Subject: Handling robots for our parcel centres, tender for 150 a year

Dear all,

We run the national post's sorting centres. Crews there still lift stacked trays between dock, conveyor and pallet by hand. We want a six-axis handling arm that travels on a floor track, 150 a year under a framework tender.

Gripper and goods weigh 165 kg together. Their centre lies up to 250 mm ahead of the tool flange and 150 mm to the side. Grippers are a separate lot, so the flange must be ISO 9409-1-160-6-M10. The wrist centre must get 2.2 m out from the arm's upright axis at any height from 0.5 to 1.5 m. The arm must turn through 280 degrees, travel 6 m in normal running, cover that in 5.5 s, and return to a place within 0.5 mm.

The fixed track gets a strip 10 m long and 1.1 m wide, terminal boxes included. The concrete slab is out of level by up to 10 mm. Our corridors pass nothing longer than 3.2 m, and the cranes lift 1.5 t. Halls are at 5 to 40 °C, full of paper dust, and work two shifts. There is 400 V three-phase and air at 6 bar. The control cabinet stands apart and isn't part of this order.

If the control fails at full speed and load, the track and the three main arm joints must still stop inside the machine. Parts that are used up in this may be replaced. Our own fitters do repairs, and we must be able to tender for wearing parts from catalogues.

We can pay 95,000 dollars a unit without the cabinet. You have machining, welding and assembly in house, we understand, and the usual foundries, forges, moulders, extruders, platers, sheet shops, gear cutters, heat treaters and electronics houses to call on.

Kind regards,
Automation purchasing

---

**What the load asks of each joint**

1. The load weighs 165 x 9.81 = 1,619 N. With the flange 230 mm beyond the wrist centre, its own centre is √(480² + 150²) = 503 mm from that point. This lever sizes the wrist and adds to every longer one.

**Fitting 6 m of travel into 10 m of floor**

2. The bed needs 6,000 of travel, 1,000 of carriage, two buffers of 300, and 230 at each end for the overtravel switch to stop the carriage: 8,060 mm. Two sections that pass the corridor give 6,400 at most. I take three of 2,880, 8,640 in all. Foot pitch and rack length are both 720, a quarter of a section.

3. Rails lie on the outer sides of the two beams. At full side reach the arm tips the carriage with about 12 kN m (5 from the load, the rest estimated for the links). Rail seats 580 mm apart turn that into 20.7 kN a side. On top of the beams they would be 460 apart, and carry 26 kN under falling dust. Three size 35 roller blocks a side, of 73 kN each, carry it.

4. The beams are 200 x 100 x 10 box tube. The rail pulls at their side, and an open I-section would twist. A hard move may put about 23 kN on one block (estimate). Between feet that bends the beam with 23,000 x 720 / 4 / 262,000 = 16 MPa.

5. The energy chain runs between the beams. The bed with its terminal box is 950 mm wide. A trough of 204 beside it would make 1,154, over the strip's width.

6. M20 jack screws can raise the bed by up to 14 mm over low spots, which takes up the slab's 10. Bonded M16 anchors pull the feet down on the jacks.

**Driving the carriage**

7. A rack is as stiff at the far end as at the near one; a toothed belt of this length isn't. A 28-tooth pinion of pitch 10 moves 280 mm a turn. A 3 kW motor on a 10:1 gearbox gives 14 x 10 x 0.85 / 0.0446 = 2.67 kN, and 8 kN at peak. The drive plate's slots set the backlash. An electric pump greases blocks and rack, since two shifts leave little time for it.

**Reaching far without a huge shoulder drive**

8. Lower arm and forearm are both 1,150 long, the forearm 275 above the elbow. The shoulder stands 300 ahead of the swing axis and 840 above the floor.

9. At full reach the load puts 1,619 x 2.82 = 4,570 N m on the shoulder. The links bring that to about 10,200 (estimate). A 5.5 kW motor on a 215:1 reducer gives 26 x 215 x 0.85 = 4,750. A counterweight 0.5 m behind the joint would have to weigh 1.1 t. A pull-type gas spring does it instead: 31 kN on a lever of 205 mm takes 6,400 N m and leaves 3,800.

10. The elbow carries 1,619 x 1.69 = 2,740 N m from the load, plus roughly 1,100 from the links. It gets the same motor and reducer. The price decides this sharing: swing, shoulder and elbow share one type of motor, shoulder and elbow one type of reducer.

11. All arm joints use bought cycloidal reducers with their own main bearings. Separate bearings would add seats to the castings; only the bend joint has a second one, on its far side.

**Two motors in the wrist**

12. Bend and twist could be driven from behind the elbow through two nested shafts, with bevel gears to set. I put two 2 kW motors in the wrist. Their 12.4 kg cost about 260 N m at the shoulder, but only two leads pass the forearm. Roll and bend each see 1,619 x 0.503 = 814 N m plus the wrist's own weight, against 980 rated. The 166 left would hold 74 kg at the flange, more than the wrist weighs (estimate). Twist sees 243 against 650. The load tilts the roll bearing with 1,619 x 1.39 = 2,250 N m, about 2,700 with the forearm, of 4,400 allowed.

**Leads through a joint that turns 320 degrees**

13. Swing and roll have hollow reducers, each with its motor beside the axis on a spur pair. Torsion-rated leads take 360° a metre, so 160° needs 0.44 m of free lead. The swing's cable tube is only 204 mm long. The leads therefore lie in a horseshoe inside the base before they rise, untied and greased, under a smooth plastic bowl.

14. The spur gears are hobbed in tempered steel and nitrided. This avoids a quench and flank grinding, and serves the price. Their 0.08 mm of play at the swing becomes 0.08 / 135 / 43 x 2,615 = 0.04 mm at the wrist.

**Stopping a runaway**

15. The moving 1,400 kg carry 1,370 J at 1.4 m/s, and the overtravel switches cut the drive before the carriage meets the buffers. If they fail too, the drive can speed it up to the motor's 4,500 rpm, which is 2.1 m/s and 3,090 J, and still push with 8 kN. Two polyurethane buffers at each end would take only 1,800 J. Two hydraulic ones with 100 mm of stroke take 3,090 + 8 x 100 = 3,890 J, at 39 kN a pair on average. They are 300 long, which comes out of the spare travel.

16. At shoulder and elbow the drive's peak pushes with 12,250 / 0.193 = 63 kN. A solid stop would pass a crash into the reducer. Each stop has an aluminium tube that stays elastic at 63 kN and folds at about 95 (estimate). The swing's 40 mm pin sees 9,800 / 0.244 = 40 kN; it may bend in a full-speed crash, and is driven out.

**Making 150 a year**

- Base, turret, lower arm, elbow and tilt housings: sand-cast ductile iron, milled. Weldments would need many curved plates; dies wouldn't pay.
- Forearm and fork: sand-cast A356-T6, as mass out there loads shoulder and elbow. Hard washers spread the screw loads. Wrist covers are cast too.
- Bed: sawn tube with laser-cut and flame-cut plates, welded. Rail and rack seats are milled afterwards, so welding can't pull them out of line.
- Deck, legs and stop blocks: flame-cut thick plate, milled; the deck's seats for the legs are ground. Its upper edges get a chamfer of 1 mm, as square ones can cut a fitter's hands.
- Pans, troughs, covers and boxes: laser-cut sheet, folded where needed. The cut edges of pans and troughs, and the deck's other edges, are rounded with a brush before painting.
- Pins, cable tubes, spacers, tool flange and round covers: turned.
- Cable liners: laser-sintered PA12; the loop's bowl is vacuum-formed.
- Bought: motors, reducers, gearbox, rails, rack, chain, gas spring, bearings, belt and connectors.

**Building and mending it**

1. Set the bed on its jacks; dowel, bolt and level it; drill the slab through the feet and anchor it.
2. Add rails, racks, pans and troughs. Slide on the blocks, let the legs down on them, fit and dowel the deck, then add the track drive.
3. On the bench, join turret, swing reducer and base. Lay the leads from below, then lift the joint on to the deck.
4. Add shoulder reducer, motors, gas spring and lower arm. Charge the spring only once both pins are tight.
5. Add elbow, forearm, fork and wrist, then box, leads and covers. Zero each arm axis with a 6 mm gauge in reamed holes.

Belt, wrist motors and crush tubes come off in place. A new harness through the swing or a new stop pin means lifting the arm off the deck. Repair by the buyer's own fitters isn't shown yet; they must try it on the first unit.

**Check against the brief**

The model that follows doesn't have the stop blocks' new seats on turret and elbow housing yet. They hold up its release, and the patterns for both castings.

- Load 165 kg at the stated offset: met in torque at every joint. The tilting loads on the reducers' bearings, roll's apart, are to be tested. The shoulder depends on its spring; without it the drive is over its rating, though under its 12,250 peak. If the gas is lost, the brake in the shoulder's motor must stop and hold the arm alone. Holding takes 10,200 / 215 = 47 N m, and stopping more, so the shared motor has a brake of 80. Once closed, it stops the arm from full speed within 4,200 / (80 x 215 - 10,200) = 0.6 rad, or 34°. This is to be tested with the spring empty, and the brake may make the motor dearer. In a power cut it also puts 80 x 166 = 13,300 N m on the swing's reducer, over the drive's peak of 9,800, and the reducer's maker must allow that as a crash load.
- Flange: met; six M10 on 160, pilot 100.
- Reach: met. The worst height is 0.5 m, with 2,480 mm.
- Turn: met, 320°.
- Travel: met, 6,580 mm between switch points. Time: met, 6 / 1.4 + 1.4 / 5.7 = 4.5 s.
- Return within 0.5 mm: to be tested.
- Strip: met, 9,075 x 950 mm. Slab: met, 14 mm of jacking for 10.
- Corridor: met; a bed section with its end plate is 2,905 long. Crane: met; the arm is about 870 kg (estimate).
- 400 V and 6 bar: met; motors for 400 V, air coupling for 10 bar. Heat, dust and two shifts: to be tested, with guide life.
- Runaway: missed at shoulder and elbow if their drives keep pushing, otherwise to be tested; pin and tubes are used up. At the swing the load alone brings 165 x (2.18 x 3.12)² / 2 = 3,800 J; the pin's work in bending must be worked out, and a crush tube added if it falls short. The track's buffers are sized for a drive that keeps pushing. If the shoulder's does, load and links add 3,800 / 0.193 = 20 kN. Its 4,200 J (estimate) then need 4,200 / (95 - 63 - 20) = 350 mm (56 with the drive off). The elbow's 1,140 J (estimate) need 95 mm against the same forces, and each tube is 65 long: stroke or folding force must grow before release, and lug, stop block and reducer must be tested with the tube folded flat.
- Catalogue wearing parts: missed in part. Bearings, seals and belt are catalogue parts; the gas spring is made to order, spur gears, stop pads and crush tubes to drawing, and the shoulder's and elbow's reducers need a flange soft enough to dowel. The stop blocks must be dowelled to the two castings instead, so that stock reducers fit. Still to be worked out are seats on both castings outside the reducer's flange of 325 mm, clear of the lower arm's lugs, and dowels that hold when a tube is folded flat. Question to the buyer: will a spring, gears and stop parts do that several makers can build to our drawings?
- Price: not costed; quotes and shop hours for 150 a year have to be set against the 95,000 dollars. Shared drives, sand castings and nitrided gears serve it.

Other weak spots: the leads bend tightly in the swing, and their maker must accept the radii. The bowl allows 190 mm at most, 7 times the 26 mm power lead, where moving robot cables usually ask for 10: thinner leads or a wider base must be designed first. The dowel fits of base and fork need proving on the first build.

design.py (build123d, millimetres) builds the pieces and their assembly, and ends with product, the parts list, where each made piece names the folder of its shop programs. Its other words: bodies: what moves as one, the first standing still; joins: how the copies of a body hold; joints: a tree, each at 0 in the pose drawn; flexible: thin and springy; stops: copies that meet at the end of a range; loops: pins that close a linkage; couples: gears, screws, belts and cables; cables: drawn only; order: each copy with the way it comes from, and how far; show: about six seconds of the product at work; stands: false if it is held, hung or bolted down; mounted: what a wall, door or bench holds; in_place: wound, tied or threaded where it sits; yearly: how many are made in a year; spec: the ratings, loads, sizes and flows of such a product; drives: what moves each axis; tools: tool points with their payload; unit: two parts of one bought reducer or screw. Part 1 of 6:

FILE: design.py
"""Six-axis handling arm, 165 kg, on a rack-driven floor track."""
import math
from bisect import bisect
from collections import namedtuple
from functools import cache
from itertools import accumulate

from build123d import *


# ---------------------------------------------------------------- machined features

# A cut lies under its place, whose z points out of the metal. d: a diameter, or the two sides of a flat; boss: what stays in its middle.
# lead, slope: the width of a lead-in, and its angle to the axis.
Cut = namedtuple("Cut", "place points d depth kind lead boss slope", defaults=(0, 0, 45))
PITCH = {3: 0.5, 4: 0.7, 5: 0.8, 6: 1, 8: 1.25, 10: 1.5, 12: 1.75, 16: 2, 20: 2.5}
CLEAR = {3: 3.4, 4: 4.5, 5: 5.5, 6: 6.6, 8: 9, 10: 11, 12: 13.5, 16: 17.5, 20: 22}
CAP_HEAD = {3: (5.5, 2.5), 4: (7, 3), 5: (8.5, 4), 6: (10, 5), 8: (13, 6), 10: (16, 8), 12: (18, 10), 16: (24, 14), 20: (30, 17)}  # ISO 4762: head, key
BUTTON_HEAD = {4: (7.6, 2.2, 2.5), 5: (9.5, 2.75, 3), 6: (10.5, 3.3, 4)}  # ISO 7380: head, height, key
TAP_RUNOUT = 3  # pitches of drilled hole under a blind thread
STOCK = 4  # on machined faces of castings
DRAFT = 2
PLAY, CLOSE = 0.05, 0.02  # come off each pilot; the second where it centres a gear: a motor and its reducer stand 0.04 apart at most
TIGHT, SNUG = 0.03, 0.012  # press fits of bearing rings
DOWEL, DOWEL_ANGLE, GAUGE = (10, 20), 60, 6  # a dowel clocks each link on its carrier; at an axis' zero a gauge enters a reamed hole in both its links
DIAMOND = {10: (2, 7), 16: (3, 11)}  # land, waist: a pin beside a pilot or a round pin is relieved, and bears only across the line of the two
PORT, PORT_PITCH, PORT_THREAD, PLUG_LENGTH, GREASE_WAY, PORT_CORD = 10, 1, 12, 8, 6, 10  # flush grease plugs, and the way through a carrier with its O-ring
FLAT_CORNER = 10
CENTRE = ((0, 0),)
UP, DOWN = (Align.CENTER, Align.CENTER, Align.MIN), (Align.CENTER, Align.CENTER, Align.MAX)
FLIP = Rot(180, 0, 0)
TO_X, TO_FRONT, TO_Y = Rot(0, 90, 0), Rot(90, 0, 0), Rot(-90, 0, 0)  # turn z to +x, -y, +y
TO_BACK = TO_X * FLIP


def lift(z):
    return Pos(0, 0, z)


def polar(radius, angle):
    return radius * math.cos(math.radians(angle)), radius * math.sin(math.radians(angle))


def ring(circle, count):
    return tuple(polar(circle / 2, (k + 0.5) * 360 / count) for k in range(count))


def corners(x, y):
    return tuple((i * x / 2, j * y / 2) for i in (-1, 1) for j in (-1, 1))


def spread(points, centres):
    return tuple((x + u, y + v) for u, v in centres for x, y in points)


def milled(d):
    """A seat that an end mill circles; it is gauged, and the cutter's offset set to suit."""
    return d + CLOSE


def bore(place, d, depth, points=CENTRE, lead=0, slope=45):
    return Cut(place, points, d, depth, "bore", lead, 0, slope)


def holes(place, points, thread, depth):
    """Clearance holes; the screw heads bear on the place."""
    return Cut(place, points, CLEAR[thread], depth, "hole")


def taps(place, points, thread, depth, through=False):
    return Cut(place, points, thread, depth, "through tap" if through else "tap")


def port(place, depth):
    """A drilled grease way, tapped at its mouth."""
    return Cut(place, CENTRE, PORT - PORT_PITCH, depth, "port")


def facing(place, d, height=STOCK + 1, points=CENTRE, boss=0):
    """Takes off all that stands above the place."""
    return Cut(place * lift(height), points, d, height, "face", 0, boss)


def spots(cut, d, height):
    """Spot faces or counterbores over clearance holes."""
    return facing(cut.place, d, height, cut.points)


def places(cut, frame=Location()):
    return [frame * cut.place * Pos(*p) for p in cut.points]


def machine(*cuts):
    """Takes the cuts out of the part that is being built."""
    for cut in cuts:
        with BuildSketch(*(Plane(p) for p in places(cut))) as outline:
            if isinstance(cut.d, tuple):
                RectangleRounded(*cut.d, FLAT_CORNER)
            else:
                Circle(cut.d / 2)
            if cut.boss:
                Circle(cut.boss / 2, mode=Mode.SUBTRACT)
        extrude(outline.sketch, -cut.depth, mode=Mode.SUBTRACT)
        with Locations(*places(cut)):
            if cut.kind == "tap":
                Cylinder(round(cut.d - PITCH[cut.d], 1) / 2, cut.depth + TAP_RUNOUT * PITCH[cut.d], align=DOWN, mode=Mode.SUBTRACT)
            if cut.kind == "port":
                Cylinder(PORT / 2, PORT_THREAD, align=DOWN, mode=Mode.SUBTRACT)
            if cut.lead:
                Cone(cut.d / 2, cut.d / 2 + cut.lead, cut.lead / math.tan(math.radians(cut.slope)), align=DOWN, mode=Mode.SUBTRACT)


# ---------------------------------------------------------------- axes and pose

DECK_TOP = 330
SHOULDER_OUT, SHOULDER_UP = 300, 510
ARM_LENGTH, ELBOW_OFFSET, FOREARM_LENGTH, WRIST_LENGTH = 1150, 275, 1150, 230
LEAN, DIP = 35, 40
RANGES = {"swing": [-160, 160], "shoulder": [LEAN - 60, LEAN + 80], "elbow": [-95 - LEAN - DIP, 75 - LEAN - DIP]}

# In the frames of the links x runs along the link, and z across the arm toward the lower arm's side.
BASE = lift(DECK_TOP)
SHOULDER = Pos(SHOULDER_OUT, 0, SHOULDER_UP) * TO_FRONT  # on the turret
ARM = BASE * SHOULDER * Rot(0, 0, 90 + LEAN)
ELBOW = ARM * Pos(ARM_LENGTH, 0) * Rot(0, 0, -90 - LEAN - DIP)
FOREARM = ELBOW * Pos(0, ELBOW_OFFSET)
FORK = FOREARM * Pos(FOREARM_LENGTH, 0)
WRIST = FORK * Rot(0, 0, DIP - 90)

# ---------------------------------------------------------------- motors, reducers, spur stages

# Flange face on z = 0, shaft toward -z, sockets toward +x. key: width, height over the shaft; tip: thread in the shaft's end.
Servo = namedtuple("Servo", "side flange pilot circle screw shaft reach key tip length kg")
LARGE = Servo(180, 18, 114.3, 200, 12, 35, 50, (10, 3), 8, 360, 30)
MIDDLE = Servo(130, 14, 110, 145, 8, 24, 50, (8, 3), 8, 235, 12)
SMALL = Servo(100, 12, 95, 115, 8, 19, 40, (6, 2.5), 5, 170, 6.2)
MOTOR_PILOT, MOTOR_SHOULDER, SOCKET_HEIGHT, KEY_ROOM = 3, 5, 18, 0.3

# Output face on z = 0, input toward +z. case, flange, gears: from, to; group: count and angle of the carrier's screws between two cranks;
# way: radius and angle of the grease way through the carrier.
Reducer = namedtuple("Reducer", "od pilot case flange circle count screw carrier length bore out_circle group out_screw crank gear gears kg way", defaults=(None,))
SWING = Reducer(440, 390, (12, 100), (45, 88), 416, 24, 16, 350, 104, 94, 250, (4, 22), 16, 125, 48, (106, 120), 82, (150, 90))
MAIN = Reducer(325, 284, (12, 100), (45, 88), 304, 24, 12, 250, 104, 36, 132, (5, 22), 16, 70, 58, (106, 120), 52)
ROLL = Reducer(284, 244, (10, 62), (26, 54), 264, 16, 10, 210, 65, 64, 110, (4, 26), 12, 80, 30, (67, 76), 27, (84, 0))
BEND = Reducer(208, 179, (6, 61), (36, 54), 194, 16, 8, 154, 65, 20, 96, (4, 26), 12, 44, 36.5, (67, 76), 13, (58, 180))
HAND = Reducer(189, 160, (6, 61), (26, 54), 175, 12, 8, 135, 65, 20, 80, (4, 27), 10, 40, 32.5, (67, 76), 11)
PILOT_DEPTH, CORD, CORD_GROOVE = 5, 3, (4.2, 2.3)
CORD_AT = lift(CORD_GROOVE[1] - CORD / 2)
THIN_CORD, HAND_CORD, SQUEEZED = 2, 1.5, 0.8  # O-rings of cases, motors and tubes; what is left of a seal's thickness
CORNER_LEAD, CORNER_RISE = 1.4, 0.3  # in cords: the chamfer that holds an O-ring against a shoulder, and the ring's middle over it
MAIN_MOTOR, HAND_MOTOR = 182, 124  # motor faces above the output faces

# Spur stage, bearings, seal and cable tube of a hollow reducer, in the reducer's frame. bearing, seal: bore, outside, width.
Stage = namedtuple("Stage", "reducer servo module pinion wheel width seat circle screw bearing bearing_at seal motor_at angle")
SWING_STAGE = Stage(SWING, LARGE, 2.5, 28, 108, 22, 106, 126, 8, (100, 125, 13), 166, (90, 110, 12), 188, 82.5)
ROLL_STAGE = Stage(ROLL, MIDDLE, 2, 24, 84, 20, 86, 104, 6, (80, 100, 10), 167, (60, 80, 8), 192, 12)
# A keyed hub overhangs its shaft's end, so the end screw and its thick disc clamp the hub against the shaft's shoulder
OVERHANG, END_ROOM = 1, 18
TRACK_DISC, END_DISC, ROLL_DISC, PULLEY_WASHER = (CLEAR[16], 50, 12.7), (CLEAR[8], 48, 6.35), (CLEAR[8], 36, 6.35), (CLEAR[5], 25, 4.76)
# The spur gears are finish-hobbed in tempered steel and nitrided, without a quench; their flanks bear 450 MPa, 740 at peak, 790 when the brake drops at speed
BACKLASH = 0.04  # off each tooth: 0.04 of lost motion at the wrist from the swing's stage
END_FLOAT, RING_SHOULDER, RING_RELIEF = 0.2, 4, 0.8  # a sun runs in two bearings, one in the carrier and one in the casting, between opposed shoulders
BEARING_LEAD, SEAL_LEAD, SEAT_SLOPE = 2, 0.6, 30
TUBE_WALL, TUBE_RIM, TUBE_PRESS, TUBE_LEAD, TUBE_LENGTH = 5, (11, 3), 40, (2.5, 6), 204  # the lead-in is that of DIN 3760


def motor_holes(m):
    return ring(m.circle, 4)


def case_holes(r):
    return ring(r.circle, r.count)


def carrier_holes(r):
    count, step = r.group
    return tuple(polar(r.out_circle / 2, 120 * g + step * (k - (count - 1) / 2)) for g in range(3) for k in range(count))


def crank_points(r):
    return ring(2 * r.crank, 3)


def hub_length(m):
    """What sits on a motor's shaft is clamped between its shoulder and the end screw."""
    return m.reach - MOTOR_SHOULDER + OVERHANG


def stage_motor(s):
    return Pos(*polar(s.module * (s.pinion + s.wheel) / 2, s.angle), s.motor_at)


def stage_wheel(s):
    return s.motor_at - s.servo.reach


def wheel_holes(s):
    grip = s.width - s.screw - 1
    return holes(lift(grip), ring(s.circle, 6), s.screw, grip)


def wheel_spots(s):
    return spots(wheel_holes(s), CAP_HEAD[s.screw][0] + 1, s.screw + 1)


def carrier_seat(r, frame):
    """The recess in a link that centres a carrier."""
    return bore(frame * lift(PILOT_DEPTH), milled(r.carrier), PILOT_DEPTH, lead=1)


def carrier_pin(r, frame):
    return bore(frame, DOWEL[0], DOWEL[1] / 2 + 1, (polar(r.out_circle / 2 + 9, DOWEL_ANGLE),), lead=0.5)


def way_mouth(r):
    return Pos(*polar(*r.way))


def grease_cuts(r, frame, under, outside):
    """The carrier's way goes on under its seat, and out through the link's side."""
    radius, angle = r.way
    return dict(grease_way=bore(frame * way_mouth(r), GREASE_WAY, under), port=port(frame * Rot(0, 0, angle) * Pos(outside, 0, -under) * TO_X, outside - radius + GREASE_WAY / 2))


def case_seat(r, frame):
    return bore(frame * lift(r.flange[1]) * FLIP, milled(r.pilot), r.case[1] - r.flange[1] + 2, lead=CORNER_LEAD * THIN_CORD)


def case_taps(r, frame):
    return taps(frame * lift(r.flange[1]) * FLIP, case_holes(r), r.screw, 2 * r.screw + 2)


def motor_seat(m, frame):
    """An O-ring lies on its floor, under the motor's pilot."""
    return bore(frame, milled(m.pilot), MOTOR_PILOT + SQUEEZED * THIN_CORD, lead=0.5)


def motor_cord(m):
    return round(m.pilot) - 2 * THIN_CORD


def motor_taps(m, frame):
    return taps(frame, motor_holes(m), m.screw, 1.5 * m.screw + 8)


def stage_seats(s, frame):
    """Seats of the sun's bearing and the tube's seal, and the way for the tube. The shoulder is relieved, so that it touches the outer ring only."""
    mouth, shoulder = frame * lift(s.bearing_at - 3) * FLIP, 3 + s.bearing[2] + END_FLOAT
    return dict(bearing_seat=bore(mouth, s.bearing[1] + CLOSE, shoulder, lead=BEARING_LEAD, slope=SEAT_SLOPE),
                ring_relief=bore(mouth * lift(-shoulder), s.bearing[1] - 2 * RING_SHOULDER, RING_RELIEF),
                seal_seat=bore(mouth * lift(-shoulder - RING_RELIEF), *s.seal[1:], lead=SEAL_LEAD, slope=SEAT_SLOPE), tube_way=bore(mouth, s.seal[0] + 4, 46))


def pinion_room(s, frame):
    return bore(frame * stage_motor(s), s.module * (s.pinion + 2) + 6, s.servo.reach + END_ROOM)


# ---------------------------------------------------------------- clamps and liners of the harness

# Each lead is clamped on both sides of a joint that twists it, so that no pull or twist reaches a contact. A clamp is a band round a rubber insert, on a stud;
# the leads run along its x. leads: diameter, and y and z in the insert.
Clamp = namedtuple("Clamp", "d height stud leads")
BASE_CLAMP = Clamp(66, 60, 10, ((26, 0, 17), (14, 9, -19), (12, -9, -20), (16, 22, -2), (16, -22, -2)))  # elbow's power, signals and air; swing; shoulder
ARM_CLAMP = Clamp(56, 57, 10, ((26, 0, -10), (14, 10, 12), (12, -12, 11)))
MOTOR_CLAMP = Clamp(20, 22, 6, ((16, 0, 0),))
TWIN_CLAMP = Clamp(28, 56, 6, ((10, 6, 3), (10, -6, -3)))  # bend, twist
TWIST_CLAMP = Clamp(13, 16, 6, ((10, 0, 0),))
CLAMP_W = 16
# A liner keeps the leads off a bore's metal, and gives them a round mouth to bend over. Its plate lies on z = 0
Liner = namedtuple("Liner", "bore length ears foot")
BASE_LINER = Liner(80, 176, ((-62, 0), (62, 0)), 3)  # stands with the base
TURRET_LINER = Liner(80, 60, ((-40, -78), (40, -78)), 14)  # turns with the leads, and covers the standing tube's rim
ROLL_LINER = Liner(50, 215, ((-62, -20), (-62, 20)), 10)
WRIST_LINER = Liner(80, 53, ((0, -54), (0, 54)), 0)
LINER_GAP, LINER_WALL, LINER_T, LINER_RIM, LINER_EAR = 1, 3, 8, 12, 8
LIMITER, LIMITER_HOLE = (6.2, 8), 8.2  # in liners and glide bars a steel sleeve takes each screw's preload off the plastic


def liner_holes(liner):
    return holes(lift(LINER_T), liner.ears, 6, LINER_T + liner.foot)._replace(d=LIMITER_HOLE)


def liner_cuts(liner, at):
    return dict(liner_spots=facing(at * lift(-liner.foot), 20, 12, liner.ears), liner_taps=taps(at * lift(-liner.foot), liner.ears, 6, 14))


# ---------------------------------------------------------------- track

SECTION, SECTIONS, BED_START = 2880, 3, -3250  # near end
BED_END = BED_START + SECTIONS * SECTION
SECTION_STARTS = [BED_START + k * SECTION for k in range(SECTIONS)]
BEAM_W, BEAM_H, BEAM_WALL, BEAM_CORNER, BEAM_X, BEAM_Z = 100, 200, 10, 15, 230, 140
BEAM_BOTTOM, BEAM_TOP, BED_INSIDE, BED_OUTSIDE = BEAM_Z - BEAM_H / 2, BEAM_Z + BEAM_H / 2, BEAM_X - BEAM_W / 2, BEAM_X + BEAM_W / 2
RAIL_STRIP, RACK_STRIP, SEAT_DEPTH, SEAT_PLAY = (50, 15), (35, 10), 5, 0.06  # flat bars, welded to the beams and milled afterwards
FOOT_PITCH, FOOT = 720, (780, 130, 19.05)
FEET = [BED_START + FOOT_PITCH * (k + 0.5) for k in range(SECTIONS * SECTION // FOOT_PITCH)]
GUSSET, GUSSET_Y = (102, 85, 9.53), 52
PAD, PAD_X, FOOT_WASHER = (110, 130, 12.7), 335, (17, 30, 3)
JACK_AT, HOLD_AT = (-19, 0), (27, 0)  # from the middle of the pad, outward; the anchor pulls the foot on to the jack, so the pad is only pressed
STUD_WAY, STUD_TOP = 20, 75  # the slab is drilled through foot and pad once the bed is in line
CROSS, CROSS_WALL = 80, 6
SPLICE, SPLICE_HOLES = (140, 320, 12.7), spread(corners(80, 60), ((0, -85), (0, 85)))
JOINT_LUG, JOINT_LUG_Z, JOINT_DOWEL = (50, 80, 60), 85, (16, 100)  # a pair of lugs is reamed together, with the rails' seats in line
LUG_HOLE = holes(lift(JOINT_LUG[2]), ((0, 18),), 16, JOINT_LUG[2])
LUG_PIN = bore(lift(JOINT_LUG[2]), JOINT_DOWEL[0], JOINT_LUG[2], ((0, -18),))
# At the motor's top speed 1400 kg bring 3090 J, and the drive adds 8 kN over the stroke. Two hydraulic buffers take it at 20 kN each, 25 at peak (estimate): 160 MPa in an end plate.
END_PLATE, BUFFER, BUFFER_Z = (BEAM_W, 320, 25.4), (56, 300, 64, 24), 308  # buffer: diameter of its head, length, thread, depth in the plate
BUFFER_STROKE, BUFFER_NUT = 100, (84, 12)
DOG, DOG_LEAD = (25, 330, 15.88), 230  # a switch trips this far before the buffers, and full speed takes 180 to stop
PAN, PAN_NOTCH = (2 * BED_INSIDE - 3, SECTION - 1, 1.9), (27, 165)  # notched for the splices
TROUGH_W, TROUGH_H, TROUGH_OVER, TROUGH_T = 146, 116, 204, 2.66
TROUGH_FLOOR = BEAM_BOTTOM + CROSS + PAN[2]
TROUGH_SCREWS = ((-25, 0), (25, 0))
TROUGH_TAIL = 400  # beyond the bed, for the chain's loop at the far end of the travel
TROUGH_STARTS = [y + TROUGH_TAIL for y in SECTION_STARTS]
PAN_HOLES = holes(lift(PAN[2]), spread(TROUGH_SCREWS, [(0, y - SECTION / 2) for y in range(FOOT_PITCH // 2, SECTION, FOOT_PITCH)]), 6, PAN[2])
TROUGH_HOLES = holes(lift(TROUGH_T), spread(TROUGH_SCREWS, [(0, y) for y in range((FOOT_PITCH // 2 - TROUGH_TAIL) % FOOT_PITCH, SECTION, FOOT_PITCH)]), 6, TROUGH_T)
TIE_HOLE, TIE_Z, TIE_Y = 12, 82, range(320, SECTION, 480)

RAIL_W, RAIL_H, RAIL_WAIST, RAIL_PITCH, RAIL_Z = 34, 29, 25, 40, 188  # roller rail, size 35
RAIL_LENGTH = 2160  # each joint of the bed lies under a whole rail
BLOCK_H, BLOCK_W, BLOCK_L, BLOCK_HOLES, BLOCK_Y = 48, 100, 150, corners(82, 62), (-230, 190, 610)
BANJO, BANJO_H = 10, 39  # the grease fitting on the end of a block
RAIL_X = BED_OUTSIDE + RAIL_STRIP[1] - SEAT_DEPTH
RAIL_HOLES = holes(lift(17), tuple((0, y) for y in range(RAIL_PITCH // 2, RAIL_LENGTH, RAIL_PITCH)), 8, 17)
RACK_LENGTH, RACK_SIDE, RACK_PITCH, RACK_BACK, RACK_START, RACKS = 720, 29, 10, 196, BED_START + 600, 11
RACK_MODULE, RACK_HOLE_X, RACK_HOLE_PITCH, PINION_TEETH = RACK_PITCH / math.pi, 11, 120, 28
RACK_HOLES = holes(lift(20), tuple((RACK_HOLE_X, y) for y in range(RACK_HOLE_PITCH // 2, RACK_LENGTH, RACK_HOLE_PITCH)), 8, 20)
RACK_Z, RACK_STRIP_X = BEAM_TOP + RACK_STRIP[1] - SEAT_DEPTH, RACK_BACK + RACK_SIDE - RACK_STRIP[0] / 2
CHAIN_W, CHAIN_H, CHAIN_BEND, CHAIN_PITCH = 128, 50, 155, 75
CHAIN_FIXED, CHAIN_TURN, CHAIN_MOVING = 1805, 3305, 605  # two links still lie flat at the near end of the travel; at the far end the loop is 105 inside the trough
# The moving end is lowered, and pivots. Beyond the fixed end the upper run may sink on to the lower one, between the trough's walls. Before it,
# two glide bars carry and guide the run: at the near end of the travel they part its 4020 into free spans of 2080 and 1410.
CHAIN_SAG, CHAIN_DROP = 110, 50
CHAIN_LOW = TROUGH_FLOOR + TROUGH_T
CHAIN_EYES, CHAIN_EYE_T = ((-35, 25), (35, 25)), 6
ANCHOR, ANCHOR_EYES = (38, 110, 6), ((0, -40), (0, -10))
ANCHOR_HOLES = holes(Pos(TROUGH_W / 2, CHAIN_FIXED - TROUGH_STARTS[1], CHAIN_H / 2) * TO_X, ANCHOR_EYES, 6, TROUGH_W)
GLIDE_AT, GLIDE_LENGTH, GLIDE_H, GLIDE_RAMP = 310, 540, 32, 30  # on the trough's lips; both ends are ramps
GLIDE = ((44, 0), (TROUGH_OVER / 2, 0), (TROUGH_OVER / 2, GLIDE_H), (80, GLIDE_H), (CHAIN_W / 2 + 4, 12), (44, 12))
GLIDE_HOLES = holes(lift(GLIDE_H), tuple((90, y) for y in (-190, 0, 190)), 6, GLIDE_H)._replace(d=LIMITER_HOLE)
LIP_HOLES = holes(Pos(0, GLIDE_AT - TROUGH_STARTS[1], TROUGH_H), tuple((s * x, y) for s in (-1, 1) for x, y in GLIDE_HOLES.points), 6, TROUGH_T)
# From the chain's fixed end the lines drop through trough and pan, and run in a tray under the right beam to a terminal box
CHAIN_LINES = dict(earth=(7, -46), deck=(10, -36), signals=(18, -18), power=(24, 6), air=(14, 27), track=(14, 43))  # diameter, place across the chain
FEED_Y, FEED_OPENING, PAN_OPENING, EDGE_GUARD = 1700, (112, 170), (140, 200), (90, 9, 1.5)  # guard: length, depth, wall
TRAY_Y, TRAY_X, TRAY_W, TRAY_H, TRAY_LIP, TRAY_T = 1665, (60, 560), 270, 34, 30, 3.42
FEED_X, FEED_BOX, GLAND_Z, GLAND_LENGTH, GLAND_Y = 480, (100, 250, 110), 30, 30, (-100, -72, -36, 12, 56, 94)
FEED_HOLES = holes(lift(5), corners(FEED_BOX[0] + 24, 236), 6, 5)
FEED_AT = Pos(FEED_X, 0, TRAY_T - TRAY_H)
FEED_TAPS = taps(FEED_AT, FEED_HOLES.points, 6, TRAY_T, True)
TRAY_HOLES = holes(Pos(BEAM_X, 0, -TRAY_T) * FLIP, corners(50, TRAY_W + TRAY_LIP + 6), 6, TRAY_T)
BEAM_TRAY_TAPS = taps(Pos(0, TRAY_Y - SECTION_STARTS[1], -BEAM_H / 2) * FLIP, TRAY_HOLES.points, 6, BEAM_WALL, True)
TIE_HOLES = bore(Pos(TROUGH_W / 2, 0, TIE_Z) * TO_X, TIE_HOLE, TROUGH_W, [(0, y) for y in TIE_Y])
CROSS_TAPS = taps(lift(CROSS), TROUGH_SCREWS, 6, CROSS_WALL, True)
RAIL_SEAT = facing(Pos(0, SECTION / 2, RAIL_X - BED_OUTSIDE), (RAIL_W + SEAT_PLAY, SECTION + 60), SEAT_DEPTH)
RAIL_TAPS = taps(lift(RAIL_X - BED_OUTSIDE), tuple((0, y) for y in range(RAIL_PITCH // 2, SECTION, RAIL_PITCH)), 8, RAIL_X - BED_OUTSIDE, True)
RACK_SEAT = facing(Pos(RACK_STRIP[0] - RACK_SIDE, SECTION / 2, RACK_Z - BEAM_TOP), (RACK_STRIP[0] + SEAT_PLAY, SECTION + 60), SEAT_DEPTH)
RACK_TAPS = taps(Pos(RACK_BACK + RACK_HOLE_X - RACK_STRIP_X, 0, RACK_Z - BEAM_TOP), tuple((0, y) for y in range(RACK_HOLE_PITCH // 2, SECTION, RACK_HOLE_PITCH)), 8, RACK_Z - BEAM_TOP, True)
BEAM_RACK_TAPS = taps(Pos(RACK_BACK + RACK_HOLE_X - BEAM_X, 0, BEAM_H / 2), RACK_TAPS.points, 8, BEAM_WALL, True)


def beam_cuts(side):
    """The rail's threads run on from the strip through the outer wall, the splices' are in the inner; side is -1 for a left beam."""
    outer, inner = (TO_X, TO_BACK)[::side]
    splice = tuple((u, v - math.copysign(SECTION / 2, v)) for u, v in SPLICE_HOLES)
    return (taps(Pos(side * BEAM_W / 2, SECTION / 2, RAIL_Z - BEAM_Z) * outer, spread(RAIL_TAPS.points, ((0, -SECTION / 2),)), 8, BEAM_WALL, True),
            taps(Pos(-side * BEAM_W / 2, SECTION / 2) * inner, splice, 12, BEAM_WALL, True))


FOOT_TAPS = taps(Location(), tuple((s * (PAD_X + JACK_AT[0]), 0) for s in (-1, 1)), 20, FOOT[2], True)
FOOT_HOLES = bore(Location(), STUD_WAY, FOOT[2], tuple((s * (PAD_X + HOLD_AT[0]), 0) for s in (-1, 1)))
PAD_HOLE = bore(lift(PAD[2]), STUD_WAY, PAD[2], (HOLD_AT,))
BED_EARTH = taps(lift(END_PLATE[2]), ((0, -100),), 8, END_PLATE[2], True)
END_TAP = taps(lift(END_PLATE[2]), ((0, BUFFER_Z - BEAM_BOTTOM - END_PLATE[1] / 2),), BUFFER[2], END_PLATE[2], True)
SPLICE_CUT = holes(lift(SPLICE[2]), SPLICE_HOLES, 12, SPLICE[2])

# ---------------------------------------------------------------- carriage (z = 0 on the deck)

DECK, DECK_Y, DECK_EDGE = (780, 1000, 44), 190, 38  # along both edges a seat for the legs is milled and ground
TRAVEL = [BED_START + BUFFER[1] - DECK_Y + DECK[1] / 2, BED_END - BUFFER[1] - DECK_Y - DECK[1] / 2]
LEG_X, LEG_T, LEG_H, LEG_W, LEG_LIP = RAIL_X + BLOCK_H, 50, 164, 152.4, (55, 26)
LEG_TOP, DECK_SHOULDER = DECK_TOP - DECK_EDGE, LEG_X - LEG_LIP[0] - 1
# A slot in the leg takes the block. The leg is let down on its upper shoulder before the screws are tightened: 23 kN press it with 43 MPa
LEG_RELIEF = 0.5  # under the block, whose upper side alone is ground
LEG_SEAT = facing(lift(RAIL_Z - LEG_TOP - LEG_RELIEF / 2) * TO_BACK, (BLOCK_W + SEAT_PLAY + LEG_RELIEF, LEG_W + 60), SEAT_DEPTH)
LEG_DOWEL = (12, 50)  # reamed through deck and leg once the carriage runs freely
LEG_PIN = bore(Location(), LEG_DOWEL[0], 20, ((8, 0),), lead=0.5)
LEG_TAPS = taps(Location(), spread(corners(50, 110), LEG_PIN.points), 12, 16)
LEG_SPOT = 14
LEG_HOLES = holes(Pos(LEG_T - LEG_SPOT, 0, RAIL_Z - LEG_TOP) * TO_X, BLOCK_HOLES, 10, LEG_T - LEG_SPOT)
LEG_SPOTS = spots(LEG_HOLES, 18, LEG_SPOT)
DECK_HOLES = holes(lift(-15), tuple((s * (LEG_X + u), y + v) for s in (-1, 1) for y in BLOCK_Y for u, v in LEG_TAPS.points), 12, DECK_EDGE - 15)
DECK_LEG_PINS = bore(Location(), LEG_DOWEL[0], DECK_EDGE, tuple((s * (LEG_X + u), y + v) for s in (-1, 1) for y in BLOCK_Y for u, v in LEG_PIN.points))
DECK_SPOTS = spots(DECK_HOLES, 20, 15)
PINION_AT = (RACK_BACK + RACK_SIDE + RACK_MODULE * (PINION_TEETH / 2 - 1), 430)
GEARBOX_SIDE, GEARBOX_H, GEARBOX_PILOT, GEARBOX_CIRCLE, GEARBOX_FLANGE, GEARBOX_SHAFT, GEARBOX_KEY = 140, 160, 110, 165, 14, 40, (12, 3)
GEARBOX_INPUT = Pos(0, 95, 90) * TO_Y
GEARBOX_HOLES = holes(lift(GEARBOX_FLANGE), ring(GEARBOX_CIRCLE, 4), 10, GEARBOX_FLANGE)
DRIVE_PLATE, DRIVE_SLOTS, DRIVE_SLOT, DECK_OPENING = (240, 180, 15), corners(186, 120), (20, 14), 120
DRIVE_BORE = bore(lift(DRIVE_PLATE[2]), GEARBOX_PILOT, DRIVE_PLATE[2], lead=1)
DRIVE_TAPS = taps(lift(DRIVE_PLATE[2]), GEARBOX_HOLES.points, 10, DRIVE_PLATE[2], True)
GEARBOX = BASE * Pos(*PINION_AT, DRIVE_PLATE[2])
PINION_W, PINION_HUB, PINION_RECESS, DRIVE_WASHER = 30, 44, 21, (13, 24, 2.5)
PINION_DROP = DECK_TOP + DRIVE_PLATE[2] - (RACK_Z + 2 + PINION_RECESS)  # to the hub's lower end; the end screw clears the beam
GEARBOX_TIP = taps(lift(OVERHANG - PINION_DROP) * FLIP, CENTRE, 16, 36)  # 115 kN from this screw: the hub's ends hold 600 N m without the key
BRACKET_T, BRACKET_W, BRACKET_FOOT, BRACKET_WEB, BRACKET_END = 6.35, 140, 500, 570, 660  # chain bracket
BRACKET_TOP = CHAIN_LOW + 2 * CHAIN_BEND - CHAIN_DROP - DECK_TOP
BRACKET_HOLES = holes(lift(BRACKET_T), ((-45, BRACKET_FOOT + 25), (45, BRACKET_FOOT + 25)), 8, BRACKET_T)
BRACKET_TAPS = taps(lift(BRACKET_TOP), spread(CHAIN_EYES, ((0, CHAIN_MOVING),)), 6, BRACKET_T, True)
SHIELD_AT, SHIELD, SHIELD_T = (-318, -150), (135, 50, 145), 4.76
SHIELD_HOLES = holes(lift(SHIELD_T), ((-45, 32), (45, 32)), 6, SHIELD_T)
JUNCTION_AT, JUNCTION = (-330, 75), (115, 260, 140)
JUNCTION_HOLES = holes(lift(5), corners(80, JUNCTION[1] + 24), 6, 5)
OILER_AT, OILER = (318, 90), (84, 165)
OILER_HOLES = holes(lift(8), ((-55, 0), (55, 0)), 6, 8)
DISTRIBUTOR, OUTLET_PITCH, OUTLET_Z = (66, 20, 40), 9, 26  # a metered outlet for the felt pinion and for each block
FELT_TEETH, FELT_W, FELT_AXLE, FELT_Z = 18, 25, 16, RACK_Z + 2 - DECK_TOP  # the felt pinion wipes grease on to the rack's flanks
FELT_AT = (RACK_BACK + RACK_SIDE + RACK_MODULE * (FELT_TEETH / 2 - 1), 295)
FELT_OPENING, FELT_HOLDER, FELT_RIM = 68, (98, 76, 9.53), 38  # holder, axle and felt lift out through the deck as one, after two screws
FELT_TAP = taps(lift(FELT_HOLDER[2]), CENTRE, 12, FELT_HOLDER[2], True)
FELT_HOLES = holes(lift(FELT_HOLDER[2]), ((46, -22), (46, 22)), 8, FELT_HOLDER[2])
TYPE_PLATE_AT, TYPE_PLATE = (322, -205), (125, 200, 4.76)
TYPE_PLATE_HOLES = holes(lift(TYPE_PLATE[2]), ((-50, 0), (50, 0)), 6, TYPE_PLATE[2])
DECK_FITTINGS = ((SHIELD_HOLES, SHIELD_AT), (JUNCTION_HOLES, JUNCTION_AT), (OILER_HOLES, OILER_AT), (TYPE_PLATE_HOLES, TYPE_PLATE_AT))
SWITCH_PITCH, SWITCH_GAP, SWITCH_LENGTH = 1, 2, 80
SWITCH_TOP = BEAM_TOP + DOG[2] + SWITCH_GAP + SWITCH_LENGTH - DECK_TOP
DECK_EARTH = taps(Location(), ((-110, 420), (-80, 420)), 8, 18)  # one for each lead, on spots that are masked from the paint
SWITCH_TAPS = taps(Location(), ((-BEAM_X, -290), (-BEAM_X, 620)), 12, DECK[2], True)  # overtravel switches
OIL_WAY = bore(Location(), 20, DECK_EDGE, ((330, 292),))  # for the lines to the blocks

# ---------------------------------------------------------------- base and turret (z = 0 on the deck)

BASE_FOOT, BASE_FACE, BASE_BOX, BASE_WINDOW, WINDOW_Z = (480, 556, 42), 274, (226, 112), (136, 60), 50
REAR_WINDOW, REAR_Z = (164, 88), 55
SWING_AT, SWING_ZERO = lift(150), 142
BASE_NECK = ((0, 30), (226, 30), (204, 62, 40), (187, 108, 60), (184, 159), (0, 159))  # radius, height, rounding
BASE_ROOM = ((0, -STOCK), (200, -STOCK), (196, 22, 30), (174, 66, 60), (162, 118, 14), (45, 118), (45, 160), (0, 160))
BASE_RIB, BASE_RIBS = ((262, 30, 13), (255, 62, 11), (186, 135, 8)), (26, 38, 50)  # reach, height, half width; angles
BASE_HOLES = holes(lift(40), corners(400, 410) + corners(320, 480), 20, 40)
BASE_DOWEL = (16, 40)
BASE_PINS = bore(FLIP, BASE_DOWEL[0], 22, ((205, 90), (-205, -90)), lead=1)
BASE_CARRIER = holes(SWING_AT * lift(-28) * FLIP, carrier_holes(SWING), 16, 28)
# The stop pin stays elastic up to 65 kN, and the drive's peak gives 40. A crash at full speed bends it, and it is driven out and renewed.
STOP_AT, STOP_TOP, STOP_BOSS, STOP_PIN, STOP_SLEEVE = (244, 0), 80, (48, 44), (40, 175), (60, 94)
STOP_PRESS, SLEEVE_PRESS = 0.06, 1.2  # the pin is pressed into the base, and the sleeve stretched over it
BASE_FRONT, BASE_REAR = Pos(0, -BASE_FACE, WINDOW_Z) * TO_FRONT, Pos(0, BASE_FACE, REAR_Z) * TO_Y
PANEL, PANEL_HOLES = (170, 92, 3.04), corners(154, 72)
PANEL_CUT = holes(lift(PANEL[2]), PANEL_HOLES, 5, PANEL[2])
GASKET_T = 1.5
REAR_PANEL = (200, 104, 4.76)
REAR_HOLES = holes(lift(REAR_PANEL[2]), corners(182, 84), 5, REAR_PANEL[2])
SOCKET_FLANGE, SOCKET_CUTOUT, SOCKET_SCREWS, SOCKET_INSIDE, SOCKET_TOP = (113, 43, 5), (84, 36), corners(103, 32), 20, 125  # heavy-duty housing, size 16 B
SOCKET_POINTS = ((-20, 25), (-20, -25))  # power, signals
SOCKET_TAPS = taps(lift(REAR_PANEL[2]), spread(SOCKET_SCREWS, SOCKET_POINTS), 4, REAR_PANEL[2], True)
PANEL_AIR = bore(lift(REAR_PANEL[2]), 25.4, REAR_PANEL[2], ((60, 15),))
PANEL_EARTH = taps(lift(REAR_PANEL[2]), ((60, -28),), 8, REAR_PANEL[2], True)
BATTERY_BOARD, BATTERY_HOLES, STANDOFF = (110, 50, 1.6), corners(100, 40), 10
BATTERY_PLUG, CELL_AT, CELL_PEGS = (0, -15), (-26, 12), ((2.75, 6), (49.23, -6))
BATTERY_TAPS = taps(lift(PANEL[2]), BATTERY_HOLES, 3, PANEL[2], True)
ROOF_SPOTS = 119  # the spot faces in the roof of the base's room
BASE_CLAMP_AT, BASE_LINER_AT = Pos(*polar(120, 50), ROOF_SPOTS) * FLIP * Rot(0, 0, 30), lift(116) * FLIP
# From the base's clamp the leads lie in a horseshoe round the swing's axis, and then rise through it: with the loop they have the length to take its turn.
# They are torsion-rated robot cables and hose (360 degrees a metre each way, polyurethane outside), laid in at the swing's zero, greased and not tied
LOOP_STEPS, BORE_TOP, LOOPS = 36, 335, (  # in the order of the clamp's leads
    ((146, -6, 30), (106, -135, 24), (-116, -125, 18), (-138, -50, 17), (-107, 13, 22), (-50, 41, 43), (1, 31, 86), (20, 4, 140)),
    ((143, -37, 79), (46, -143, 80), (-95, -110, 74), (-167, 13, 41), (-151, 41, 45), (-98, 59, 65), (-29, 2, 111), (-21, -9, 140)),
    ((151, -18, 67), (65, -141, 62), (-78, -131, 66), (-166, -50, 38), (-166, 51, 28), (-108, 83, 53), (-34, 31, 95), (-13, 3, 140)),
    ((133, -27, 64), (46, -133, 55), (-97, -109, 51), (-158, -1, 29), (-141, 34, 32), (-97, 56, 48), (-27, 20, 85), (-3, -20, 140)),
    ((148, 3, 54), (30, -147, 37), (-105, -126, 47), (-173, -34, 18), (-155, 49, 15), (-66, 77, 54), (-10, 26, 111), (2, 19, 140)))
# The loop lies on the deck, under a formed bowl that keeps it off the casting. The bowl is open toward the sockets, and notched round the rising leads
LOOP_BOWL, LOOP_WALL, LOOP_EDGE, LOOP_NOTCH = ((190, -10), (187, 27, 20), (150, 100, 10)), 2, 75, 140  # the inside, by radius and height, from under the trimmed rim
LOOP_SEAT, LOOP_BOSS, LOOP_POINTS = lift(ROOF_SPOTS) * FLIP, (36, 22, 4), tuple(polar(95, a) for a in (0, 60, 180))  # a boss's inside: root, top and round
LOOP_HOLES = holes(LOOP_SEAT * lift(LOOP_WALL), LOOP_POINTS, 6, LOOP_WALL)._replace(d=LIMITER_HOLE)
BATTERY_WAY = (166, 82)  # radius and height: the battery's lead lies behind the liner, in the groove between it and the casting
BASE_CUTS = dict(
    clamp_spot=facing(BASE_CLAMP_AT, 28, 3), clamp_tap=taps(BASE_CLAMP_AT, CENTRE, 10, 17), **liner_cuts(BASE_LINER, BASE_LINER_AT),
    loop_spots=facing(LOOP_SEAT, 28, 3, LOOP_POINTS), loop_taps=taps(LOOP_SEAT, LOOP_POINTS, 6, 14),
    sole=facing(Pos(20, 0) * FLIP, (560, 600)), top=facing(SWING_AT * lift(PILOT_DEPTH), 380), seat=carrier_seat(SWING, SWING_AT),
    foot_spots=spots(BASE_HOLES, 38, 30), foot_holes=BASE_HOLES, pins=BASE_PINS,
    carrier_spots=spots(BASE_CARRIER, 28, 5), carrier_holes=BASE_CARRIER,
    stop_face=facing(lift(STOP_TOP), STOP_SLEEVE[0] + 4, points=(STOP_AT,)), stop_seat=bore(FLIP, STOP_PIN[0], STOP_TOP, (STOP_AT,)),
    dowel=carrier_pin(SWING, SWING_AT), **grease_cuts(SWING, SWING_AT, 16, 186), zero=bore(Pos(-186, 0, SWING_ZERO) * TO_BACK, GAUGE, 12),
    front=facing(BASE_FRONT, (480, 150), 8), rear=facing(BASE_REAR, (480, 150), 8),
    front_taps=taps(BASE_FRONT, PANEL_HOLES, 5, 12), rear_taps=taps(BASE_REAR, REAR_HOLES.points, 5, 12))
DECK_PINS = bore(Location(), BASE_DOWEL[0], 20, tuple((x, -y) for x, y in BASE_PINS.points))
DECK_TAPS = (
    taps(Location(), BASE_HOLES.points, 20, DECK[2], True), taps(Location(), spread(DRIVE_SLOTS, (PINION_AT,)), 12, DECK[2], True), SWITCH_TAPS,
    taps(Location(), BRACKET_HOLES.points + spread(FELT_HOLES.points, (FELT_AT,)), 8, 18), DECK_EARTH,
    taps(Location(), sum((spread(c.points, (p,)) for c, p in DECK_FITTINGS), ()), 6, 16))

# Shoulder and elbow share one barrel: the reducer on its near side, the motor on its far side.
ARM_FACE = 135
MAIN_AT = lift(ARM_FACE) * FLIP
BARREL_HALF = ARM_FACE - MAIN.flange[1] + STOCK
BARREL = ((0, BARREL_HALF), (166, BARREL_HALF), (170, 0), (167, -22, 12), (128, -BARREL_HALF), (0, -BARREL_HALF))
BARREL_ROOM = ((0, BARREL_HALF + 1), (139, BARREL_HALF + 1), (135, 8, 5), (48, 8), (46, 0), (52, -BARREL_HALF - 1), (0, -BARREL_HALF - 1))
DRAIN_AT, GATE_FLAT = ((0, 108),), 168
# Hard stops of shoulder and elbow: a half ring lies on the reducer's flange, under twelve of its screws and on six hardened dowels (540 kN in shear).
# At each end it backs a crush tube with a buffer, which a lug under the lower arm meets. The drive's peak gives 63 kN: the tube stays elastic (110 MPa), and the
# buffer has 39 MPa. A runaway folds the tube at about 95 kN: the shoulder's 4200 J take 44 of it, 13 degrees, the elbow's 1140 J take 12. Tube and screws are then renewed
STOP_ANGLES, STOP_SPREAD, STOP_OVER = (270, 60), 67.5, 2.6  # the ring's middle on turret and elbow housing; each stop from there; contact beyond the range

STOP_REACH, STOP_SEAT, STOP_FOOT, STOP_H, STOP_RIM, STOP_X, STOP_TOE = 193, -50, (163, 12), 45, 226, (8, 168), 180  # seat: along the tangent; foot: radius, thickness
CRUSH_TUBE, CRUSH_WALL, STOP_PAD, STOP_PLATE, STOP_GRIP, STOP_DOWEL = (50, 30, 65), 4, (60, 30, 16), 10, 4, (12, 36)
STOP_FACE = STOP_SEAT + CRUSH_TUBE[2] + STOP_PLATE + STOP_PAD[2]
STOP_SEATS = [Rot(0, 0, s * STOP_SPREAD) * Pos(STOP_REACH, s * STOP_SEAT, STOP_H - CRUSH_TUBE[1] / 2) * out for s, out in ((1, TO_Y), (-1, TO_FRONT))]
STOP_HOLES = holes(lift(STOP_FOOT[1]), tuple(p for p in case_holes(MAIN) if p[0] > 0), MAIN.screw, STOP_FOOT[1])
STOP_PINS = bore(FLIP, STOP_DOWEL[0] - CLOSE, STOP_FOOT[1], tuple(polar(MAIN.circle / 2, s * a) for s in (-1, 1) for a in (45, 60, 75)), lead=0.5)  # reamed under, and on into the flange once the ring is screwed down: the dowels are 0.03 tight
STOP_STEP, STOP_ARC = bore(lift(STOP_H), 2 * STOP_FOOT[0], STOP_H - STOP_FOOT[1]), bore(lift(STOP_FOOT[1]), MAIN.pilot + 0.4, STOP_FOOT[1])
STOP_LEDGES = [bore(Rot(0, 0, s * STOP_SPREAD) * Pos(STOP_REACH - 8, s * (STOP_SEAT + 62), STOP_H) * Rot(0, 0, 90), (124, 130), STOP_STEP.depth) for s in (1, -1)]
BUFFER_HOLES = holes(lift(STOP_GRIP), ((-17.5, -7.5), (17.5, 7.5)), 6, STOP_GRIP)  # the screws stand in two corners of the tube, and centre it
STOP_TAPS = [taps(at, BUFFER_HOLES.points, 6, 14) for at in STOP_SEATS]


def barrel_cuts(frame):
    at, motor = frame * MAIN_AT, frame * MAIN_AT * lift(MAIN_MOTOR)
    return dict(case_face=facing(at * lift(MAIN.flange[1]) * FLIP, 334), case_seat=case_seat(MAIN, at), case_taps=case_taps(MAIN, at),
                datum=bore(frame * lift(BARREL_ROOM[3][1] + 1), 106, 62), motor_face=facing(motor, 272), motor_seat=motor_seat(LARGE, motor), motor_taps=motor_taps(LARGE, motor),
                drain=taps(motor, DRAIN_AT, 16, 18), drain_way=bore(motor, 10, 58, DRAIN_AT))


TURRET_DISC = ((0, 186), (226, 186), (248, 196, 8), (248, 302, 14), (190, 335, 40), (0, 350))
TURRET_ROOM = ((0, 185), (226, 185), (225, 234), (191.5, 234), (191, 256), (181.5, 266), (181, 314, 14), (0, 314))  # 10 of wall beside the counterbores
TURRET_CHIN = ((-128, 150, 300, 252, 312), (-70, 150, 338, 241, 337), (0, 150, 352, 235, 343), (70, 150, 338, 241, 337), (128, 150, 300, 252, 312))  # y, x from, to, z from, to
CHIN_ROOM = (268, 104, 170, 312)  # middle, length, width, ceiling
TURRET_PAD = ((0, -84, 128, 290, 348), (200, -78, 122, 296, 343), (255, -70, 114, 304, 341))
ARCH = ((-238, 300), (-228, 420, 42), (190, 632), (300, 510), (385, 385), (335, 300))  # x, z, rounding
ARCH_WINDOW = ((-135, 290), (-128, 420, 60), (-40, 462, 150), (70, 462, 150), (160, 405, 50), (168, 290))
ARCH_FLANGE, ARCH_EYE = ((-150, 450), (185, 620)), (-186, 393)
STOP_LUG, STOP_LUG_HALF = ((-228, 126, 2), (-262, 126, 2), (-262, 300, 8), (-228, 300)), 40
CRADLE, CRADLE_HALF = ((166, 264), (338, 264), (466, 468), (466, 510), (136, 510), (162, 410)), 45  # holds the barrel's lower half: 70 MPa when the loaded arm swings hard
BARREL_FOOT = ((182, 290), (336, 290), (392, 370), (182, 370))  # the cradle's root, blended into the chin
CRADLE_ROOM, CRADLE_ROOM_HALF = ((166, 274), (224, 274, 10), (224, 350, 10), (186, 350, 10), (186, 324), (166, 304)), 14
ARCH_HALF, ARCH_FLANGE_HALF, EYE_D = 24, 44, 30
SPRING_EYE, SPRING_PIN, SPRING_FOOT, SPRING_HEAD = 40, 35, (-45, 200), (1025, 250)  # foot pin from the shoulder
SPRING_GAP = SPRING_EYE / 2 + 0.5
SPRING_Z = BARREL_HALF - STOCK + SPRING_GAP  # the foot's boss lies in one plane with the reducer's face
# The deep seat takes the spring's pull. The thread, tightened to 100 N m, keeps the pin in; its long, rounded neck gives as the pin tilts
PIN_SEAT, PIN_THREAD, PIN_RELIEF, PIN_HEAD = 55, (16, 33), (13, 12), (50, 7)
PIN_FILLET, NECK_ROOM, PIN_DEPTH = 4, (22, 10), PIN_SEAT + PIN_THREAD[1] + 2
# Each eye has a spherical plain bearing GE 35 UK-2RS after ISO 12240-1, whose ball tilts with the pin. Its outer ring is pressed against a shoulder
# on the side of the boss, which keeps the eye on; the ball lies between two spacers
SPRING_EYE_D, EYE_BEARING, EYE_BALL, EYE_SHOULDER, PIN_PLAY, PIN_LEAD = 78, (SPRING_PIN, 55, 20), (47, 25), 47, 0.01, (1.5, 4)
EYE_SPACER = (35.5, 45, SPRING_GAP - EYE_BALL[1] / 2 - END_FLOAT)
PIN_ZERO = bore(lift(2 * SPRING_GAP + PIN_HEAD[1]), GAUGE, 8)
SPRING_FOOT_AT = SHOULDER * Pos(*SPRING_FOOT, SPRING_Z - SPRING_GAP)
SWING_MOTOR = SWING_AT * stage_motor(SWING_STAGE)
TURRET_HOLES = holes(lift(300), tuple(p for k, p in enumerate(case_holes(SWING)) if k not in (0, 3, 4, 5, 6, 11, 12, 23)), 16, 62)  # none under arch, motor and barrel
GUIDE_AT, TURRET_LINER_AT = Pos(*polar(228, -60), 308), SWING_AT * lift(TUBE_LENGTH + LINER_GAP)
MOTOR_CLAMPS = [Pos(-150, -75, 334) * Rot(0, 0, -160), Pos(130, 100, 334) * Rot(0, 0, 60)]  # swing, shoulder
MOTOR_CLAMP_TAPS = taps(lift(MOTOR_CLAMPS[0].position.Z), [tuple(at.position)[:2] for at in MOTOR_CLAMPS], 6, 11)
RATING_PLATE, RATING_AT = (70, 34, 1.52), Pos(86, -ARCH_HALF, 510) * TO_FRONT
RATING_HOLES = holes(lift(RATING_PLATE[2]), ((-28, 0), (28, 0)), 4, RATING_PLATE[2])
SWING_NIPPLE, SWING_VENT = Pos(*polar(165, -135), 333), Pos(*polar(160, 145), 333)


def pin_cuts(at, through=False):
    start = PIN_SEAT + NECK_ROOM[1]
    return dict(pin_seat=bore(at, SPRING_PIN, PIN_SEAT, lead=1), neck_room=bore(at * lift(-PIN_SEAT), *NECK_ROOM),
                pin_tap=taps(at * lift(-start), CENTRE, PIN_THREAD[0], PIN_DEPTH - start, through))


TURRET_CUTS = dict(
    swing_face=facing(SWING_AT * lift(SWING.flange[1]) * FLIP, 446), swing_seat=case_seat(SWING, SWING_AT),
    **stage_seats(SWING_STAGE, SWING_AT),
    pad=facing(SWING_MOTOR * Pos(0, 10), (220, 210), 14), pinion_room=pinion_room(SWING_STAGE, SWING_AT)._replace(depth=25),
    pad_seat=motor_seat(LARGE, SWING_MOTOR), pad_taps=motor_taps(LARGE, SWING_MOTOR)._replace(depth=28),
    swing_spots=spots(TURRET_HOLES, 34, 44), swing_holes=TURRET_HOLES,
    guide_spot=facing(GUIDE_AT, 24, 16), guide_tap=taps(GUIDE_AT, CENTRE, 10, 20), rating_taps=taps(RATING_AT, RATING_HOLES.points, 4, 9),
    clamp_spots=spots(MOTOR_CLAMP_TAPS, 20, 6), clamp_taps=MOTOR_CLAMP_TAPS, **liner_cuts(TURRET_LINER, TURRET_LINER_AT),
    nipple_spot=facing(SWING_NIPPLE, 24, 8), nipple_tap=taps(SWING_NIPPLE, CENTRE, 10, 19, True),
    vent_spot=facing(SWING_VENT, 24, 8), vent_tap=taps(SWING_VENT, CENTRE, 16, 19, True),
    gate=facing(Pos(-245, 0, STOP_LUG[0][1] + STOCK) * FLIP, 100, 8), zero=bore(Pos(STOP_LUG[1][0], 0, SWING_ZERO) * TO_BACK, GAUGE, STOP_LUG[0][0] - STOP_LUG[1][0]),
    **barrel_cuts(SHOULDER), pin_face=facing(SPRING_FOOT_AT, 76), **pin_cuts(SPRING_FOOT_AT, True))

# ---------------------------------------------------------------- lower arm

ARM_PARTING, ARM_INNER, ARM_WALL = 165, 140, 16
ARM_ROWS = (  # x, front and back edge, front and back of the flat, height of the flat
    (0, -120, 143, -60, 100, 280), (130, -106, 174, -55, 128, 280), (330, -82, 188, -44, 143, 280), (530, -75, 188, -40, 140, 280), (730, -85, 176, -47, 126, 280),
    (920, -98, 156, -60, 106, 280), (1060, -110, 138, -74, 92, 280), (1140, -112, 124, -80, 88, 280), (1200, -95, 104, -68, 74, 262), (1255, -56, 60, -34, 38, 200))
ARM_ROOM_ROWS = ((50, -112, 150, -58, 108, 280), *ARM_ROWS[1:7], (1110, -110, 128, -77, 89, 280))
HUB_UNDER = ARM_FACE - PILOT_DEPTH - STOCK
SHOULDER_HUB = ((0, HUB_UNDER), (148, HUB_UNDER), (153, ARM_PARTING), (150, 196, 30), (116, 284, 6), (0, 284))
ELBOW_HUB = ((0, HUB_UNDER), (147, HUB_UNDER), (150, ARM_PARTING), (148, 174, 5), (118, 184), (0, 186))
ARM_OPENINGS = (((0, 0), 204, 169), ((219, 37), 112, 240), ((935, 32), 116, 240), ((ARM_LENGTH, 0), 164, 169))  # middle, diameter, floor
ARM_EARS = (((-70, -100), (-28, -222, 20), (130, -90)), ((1210, -110), (1275, -150, 12), (1305, -118, 12), (1275, -40)))
ARM_EAR, ELBOW_ZERO = (24, 22), (180, 46)  # an ear above and under the parting; radius and angle of the gauge hole in the elbow housing
ARM_WEB = ((900, 130), (1005, 268), (1062, 256), (1085, 110))
ARM_PAD, ARM_PAD_AT = (42, 88, 8), (575, 57, 278)
HUBS = ((0, 0), (ARM_LENGTH, 0))
ARM_HOLES = holes(lift(ARM_PARTING), spread(carrier_holes(MAIN), HUBS), 16, ARM_PARTING - ARM_FACE)
SPRING_HEAD_AT = Pos(*SPRING_HEAD, SPRING_Z + SPRING_GAP) * FLIP
TIE_POINTS = (*spread(((-44, 0), (-15, -40), (44, 0), (25, 38)), (ARM_OPENINGS[1][0],)), *spread(((-46, -20), (-46, 20), (-10, -46), (28, -40)), (ARM_OPENINGS[2][0],)))
ARM_TIES = holes(lift(ARM_INNER) * FLIP, tuple((x, -y) for x, y in TIE_POINTS), 8, 2 * ARM_WALL + 4)  # the harness is tied here
LUG, LUG_T, LUG_H = (STOP_FOOT[0], 225), 40, 35  # from the axis; each face lies flat on its buffer at the end of the overtravel
SHOULDER_LUGS = [STOP_ANGLES[0] + s * (STOP_SPREAD + STOP_OVER) + end - 90 - LEAN for s, end in zip((1, -1), RANGES["shoulder"][::-1])]
ELBOW_LUGS = [STOP_ANGLES[1] + s * (STOP_SPREAD + STOP_OVER) - end - 90 - LEAN - DIP for s, end in zip((1, -1), RANGES["elbow"])]
ARM_DIMPLE, ARM_DIMPLE_AT = ((0, 168), (11, 168, 2), (12.5, 190), (0, 190)), (1279, -22)
ARM_NIPPLES = taps(lift(ARM_PARTING), HUBS, 10, ARM_PARTING - ARM_FACE, True)
HOLDER_TAPS, HOLDER_TURNS = taps(lift(ARM_PARTING), ((20, 30), (ARM_LENGTH - 26, 26)), 10, 17), (0, -10)
ARM_CUTS = dict(
    faces=facing(MAIN_AT * lift(PILOT_DEPTH), 304, points=HUBS), seats=carrier_seat(MAIN, MAIN_AT)._replace(points=HUBS),
    floors=facing(lift(ARM_PARTING), 26, points=ARM_HOLES.points + HUBS + HOLDER_TAPS.points), holes=ARM_HOLES, nipples=ARM_NIPPLES, holders=HOLDER_TAPS, ties=ARM_TIES,
    dowels=carrier_pin(MAIN, MAIN_AT)._replace(points=spread(carrier_pin(MAIN, MAIN_AT).points, HUBS)),
    zero=bore(lift(ARM_INNER) * FLIP, GAUGE, 2 * ARM_WALL, (SPRING_FOOT[::-1],)),  # over the spring's foot pin when the arm is upright
    ear_zero=bore(Pos(ARM_LENGTH, 0, ARM_PARTING + ARM_EAR[0]), GAUGE, sum(ARM_EAR), (polar(ELBOW_ZERO[0], ELBOW_ZERO[1] - 90),)),
    gate=bore(Pos(-166, 0, ARM_PARTING + 22) * Rot(0, 0, 90), (80, 30), 42), pin_face=facing(SPRING_HEAD_AT, 90), **pin_cuts(SPRING_HEAD_AT))
SPRING_BARREL, SPRING_ROD, SPRING_BLOCK = (80, 600), (25, 555), (45, 95)  # diameter and length; the head block from, to
# Gas at 170 bar pulls on 1473 mm2 round the rod. With the jacket and the reservoir behind the bulkhead it fills 1390 cm3 upright, 1110 at full reach.
SPRING_CYLINDER, SPRING_WALLS = (50, 279, 560), (5, 3, 8)  # bore, from, to; jacket, cylinder, bulkhead
GUARD, GUARD_T, GUARD_X = (550, 112, 84), 2.66, (70, 580)  # screwed to the head block and to the solid end cap, 17 from the gas
GUARD_HOLES = holes(lift(-SPRING_BARREL[0] / 2 - 2 - GUARD_T) * FLIP, tuple((x, y) for x in GUARD_X for y in (-25, 25)), 6, GUARD_T)

# ---------------------------------------------------------------- elbow housing and its box

ROLL_FACE, DRUM_FRONT = 262, 253
ROLL_AT = Pos(ROLL_FACE, ELBOW_OFFSET) * TO_BACK
DRUM_AT = Pos(0, ELBOW_OFFSET) * TO_X
DRUM = ((0, 62), (116, 68, 20), (139, 92, 30), (146, 195, 8), (160, 204, 6), (160, DRUM_FRONT + 2), (130, DRUM_FRONT + STOCK + 1), (0, DRUM_FRONT + STOCK + 1))
DRUM_ROOM = ((0, 96), (100, 96, 8), (101, 168), (118, 182), (118, 212), (145.5, 212), (146, DRUM_FRONT + STOCK + 2), (0, DRUM_FRONT + STOCK + 2))
ROLL_NIPPLE = Pos(67, ELBOW_OFFSET + 66, 30) * TO_BACK
ELBOW_WEB, ELBOW_WEB_T = ((-125, 105), (-25, 232, 50), (110, 240), (215, 135), (125, -105)), (38, 20)
ROLL_MOTOR = ROLL_AT * stage_motor(ROLL_STAGE)
ELBOW_PAD = ((0, 62, 150, 178, 327), (-120, 65, 146, 182, 323), (-174, 67, 108, 185, 320))  # z, x from, to, y from, to
HATCH_AT, HATCH, HATCH_OPENING = Pos(132, 296, 150), (140, 68, 3.04), (76, 30)
HATCH_HOLES = holes(lift(HATCH[2]), corners(104, 48), 5, HATCH[2])
MOUNT_AT, MOUNT_HOLES = Pos(230, 308, 163), ((0, -17), (0, 17))
ROLL_LINER_AT = ROLL_AT * lift(TUBE_LENGTH + LINER_GAP)
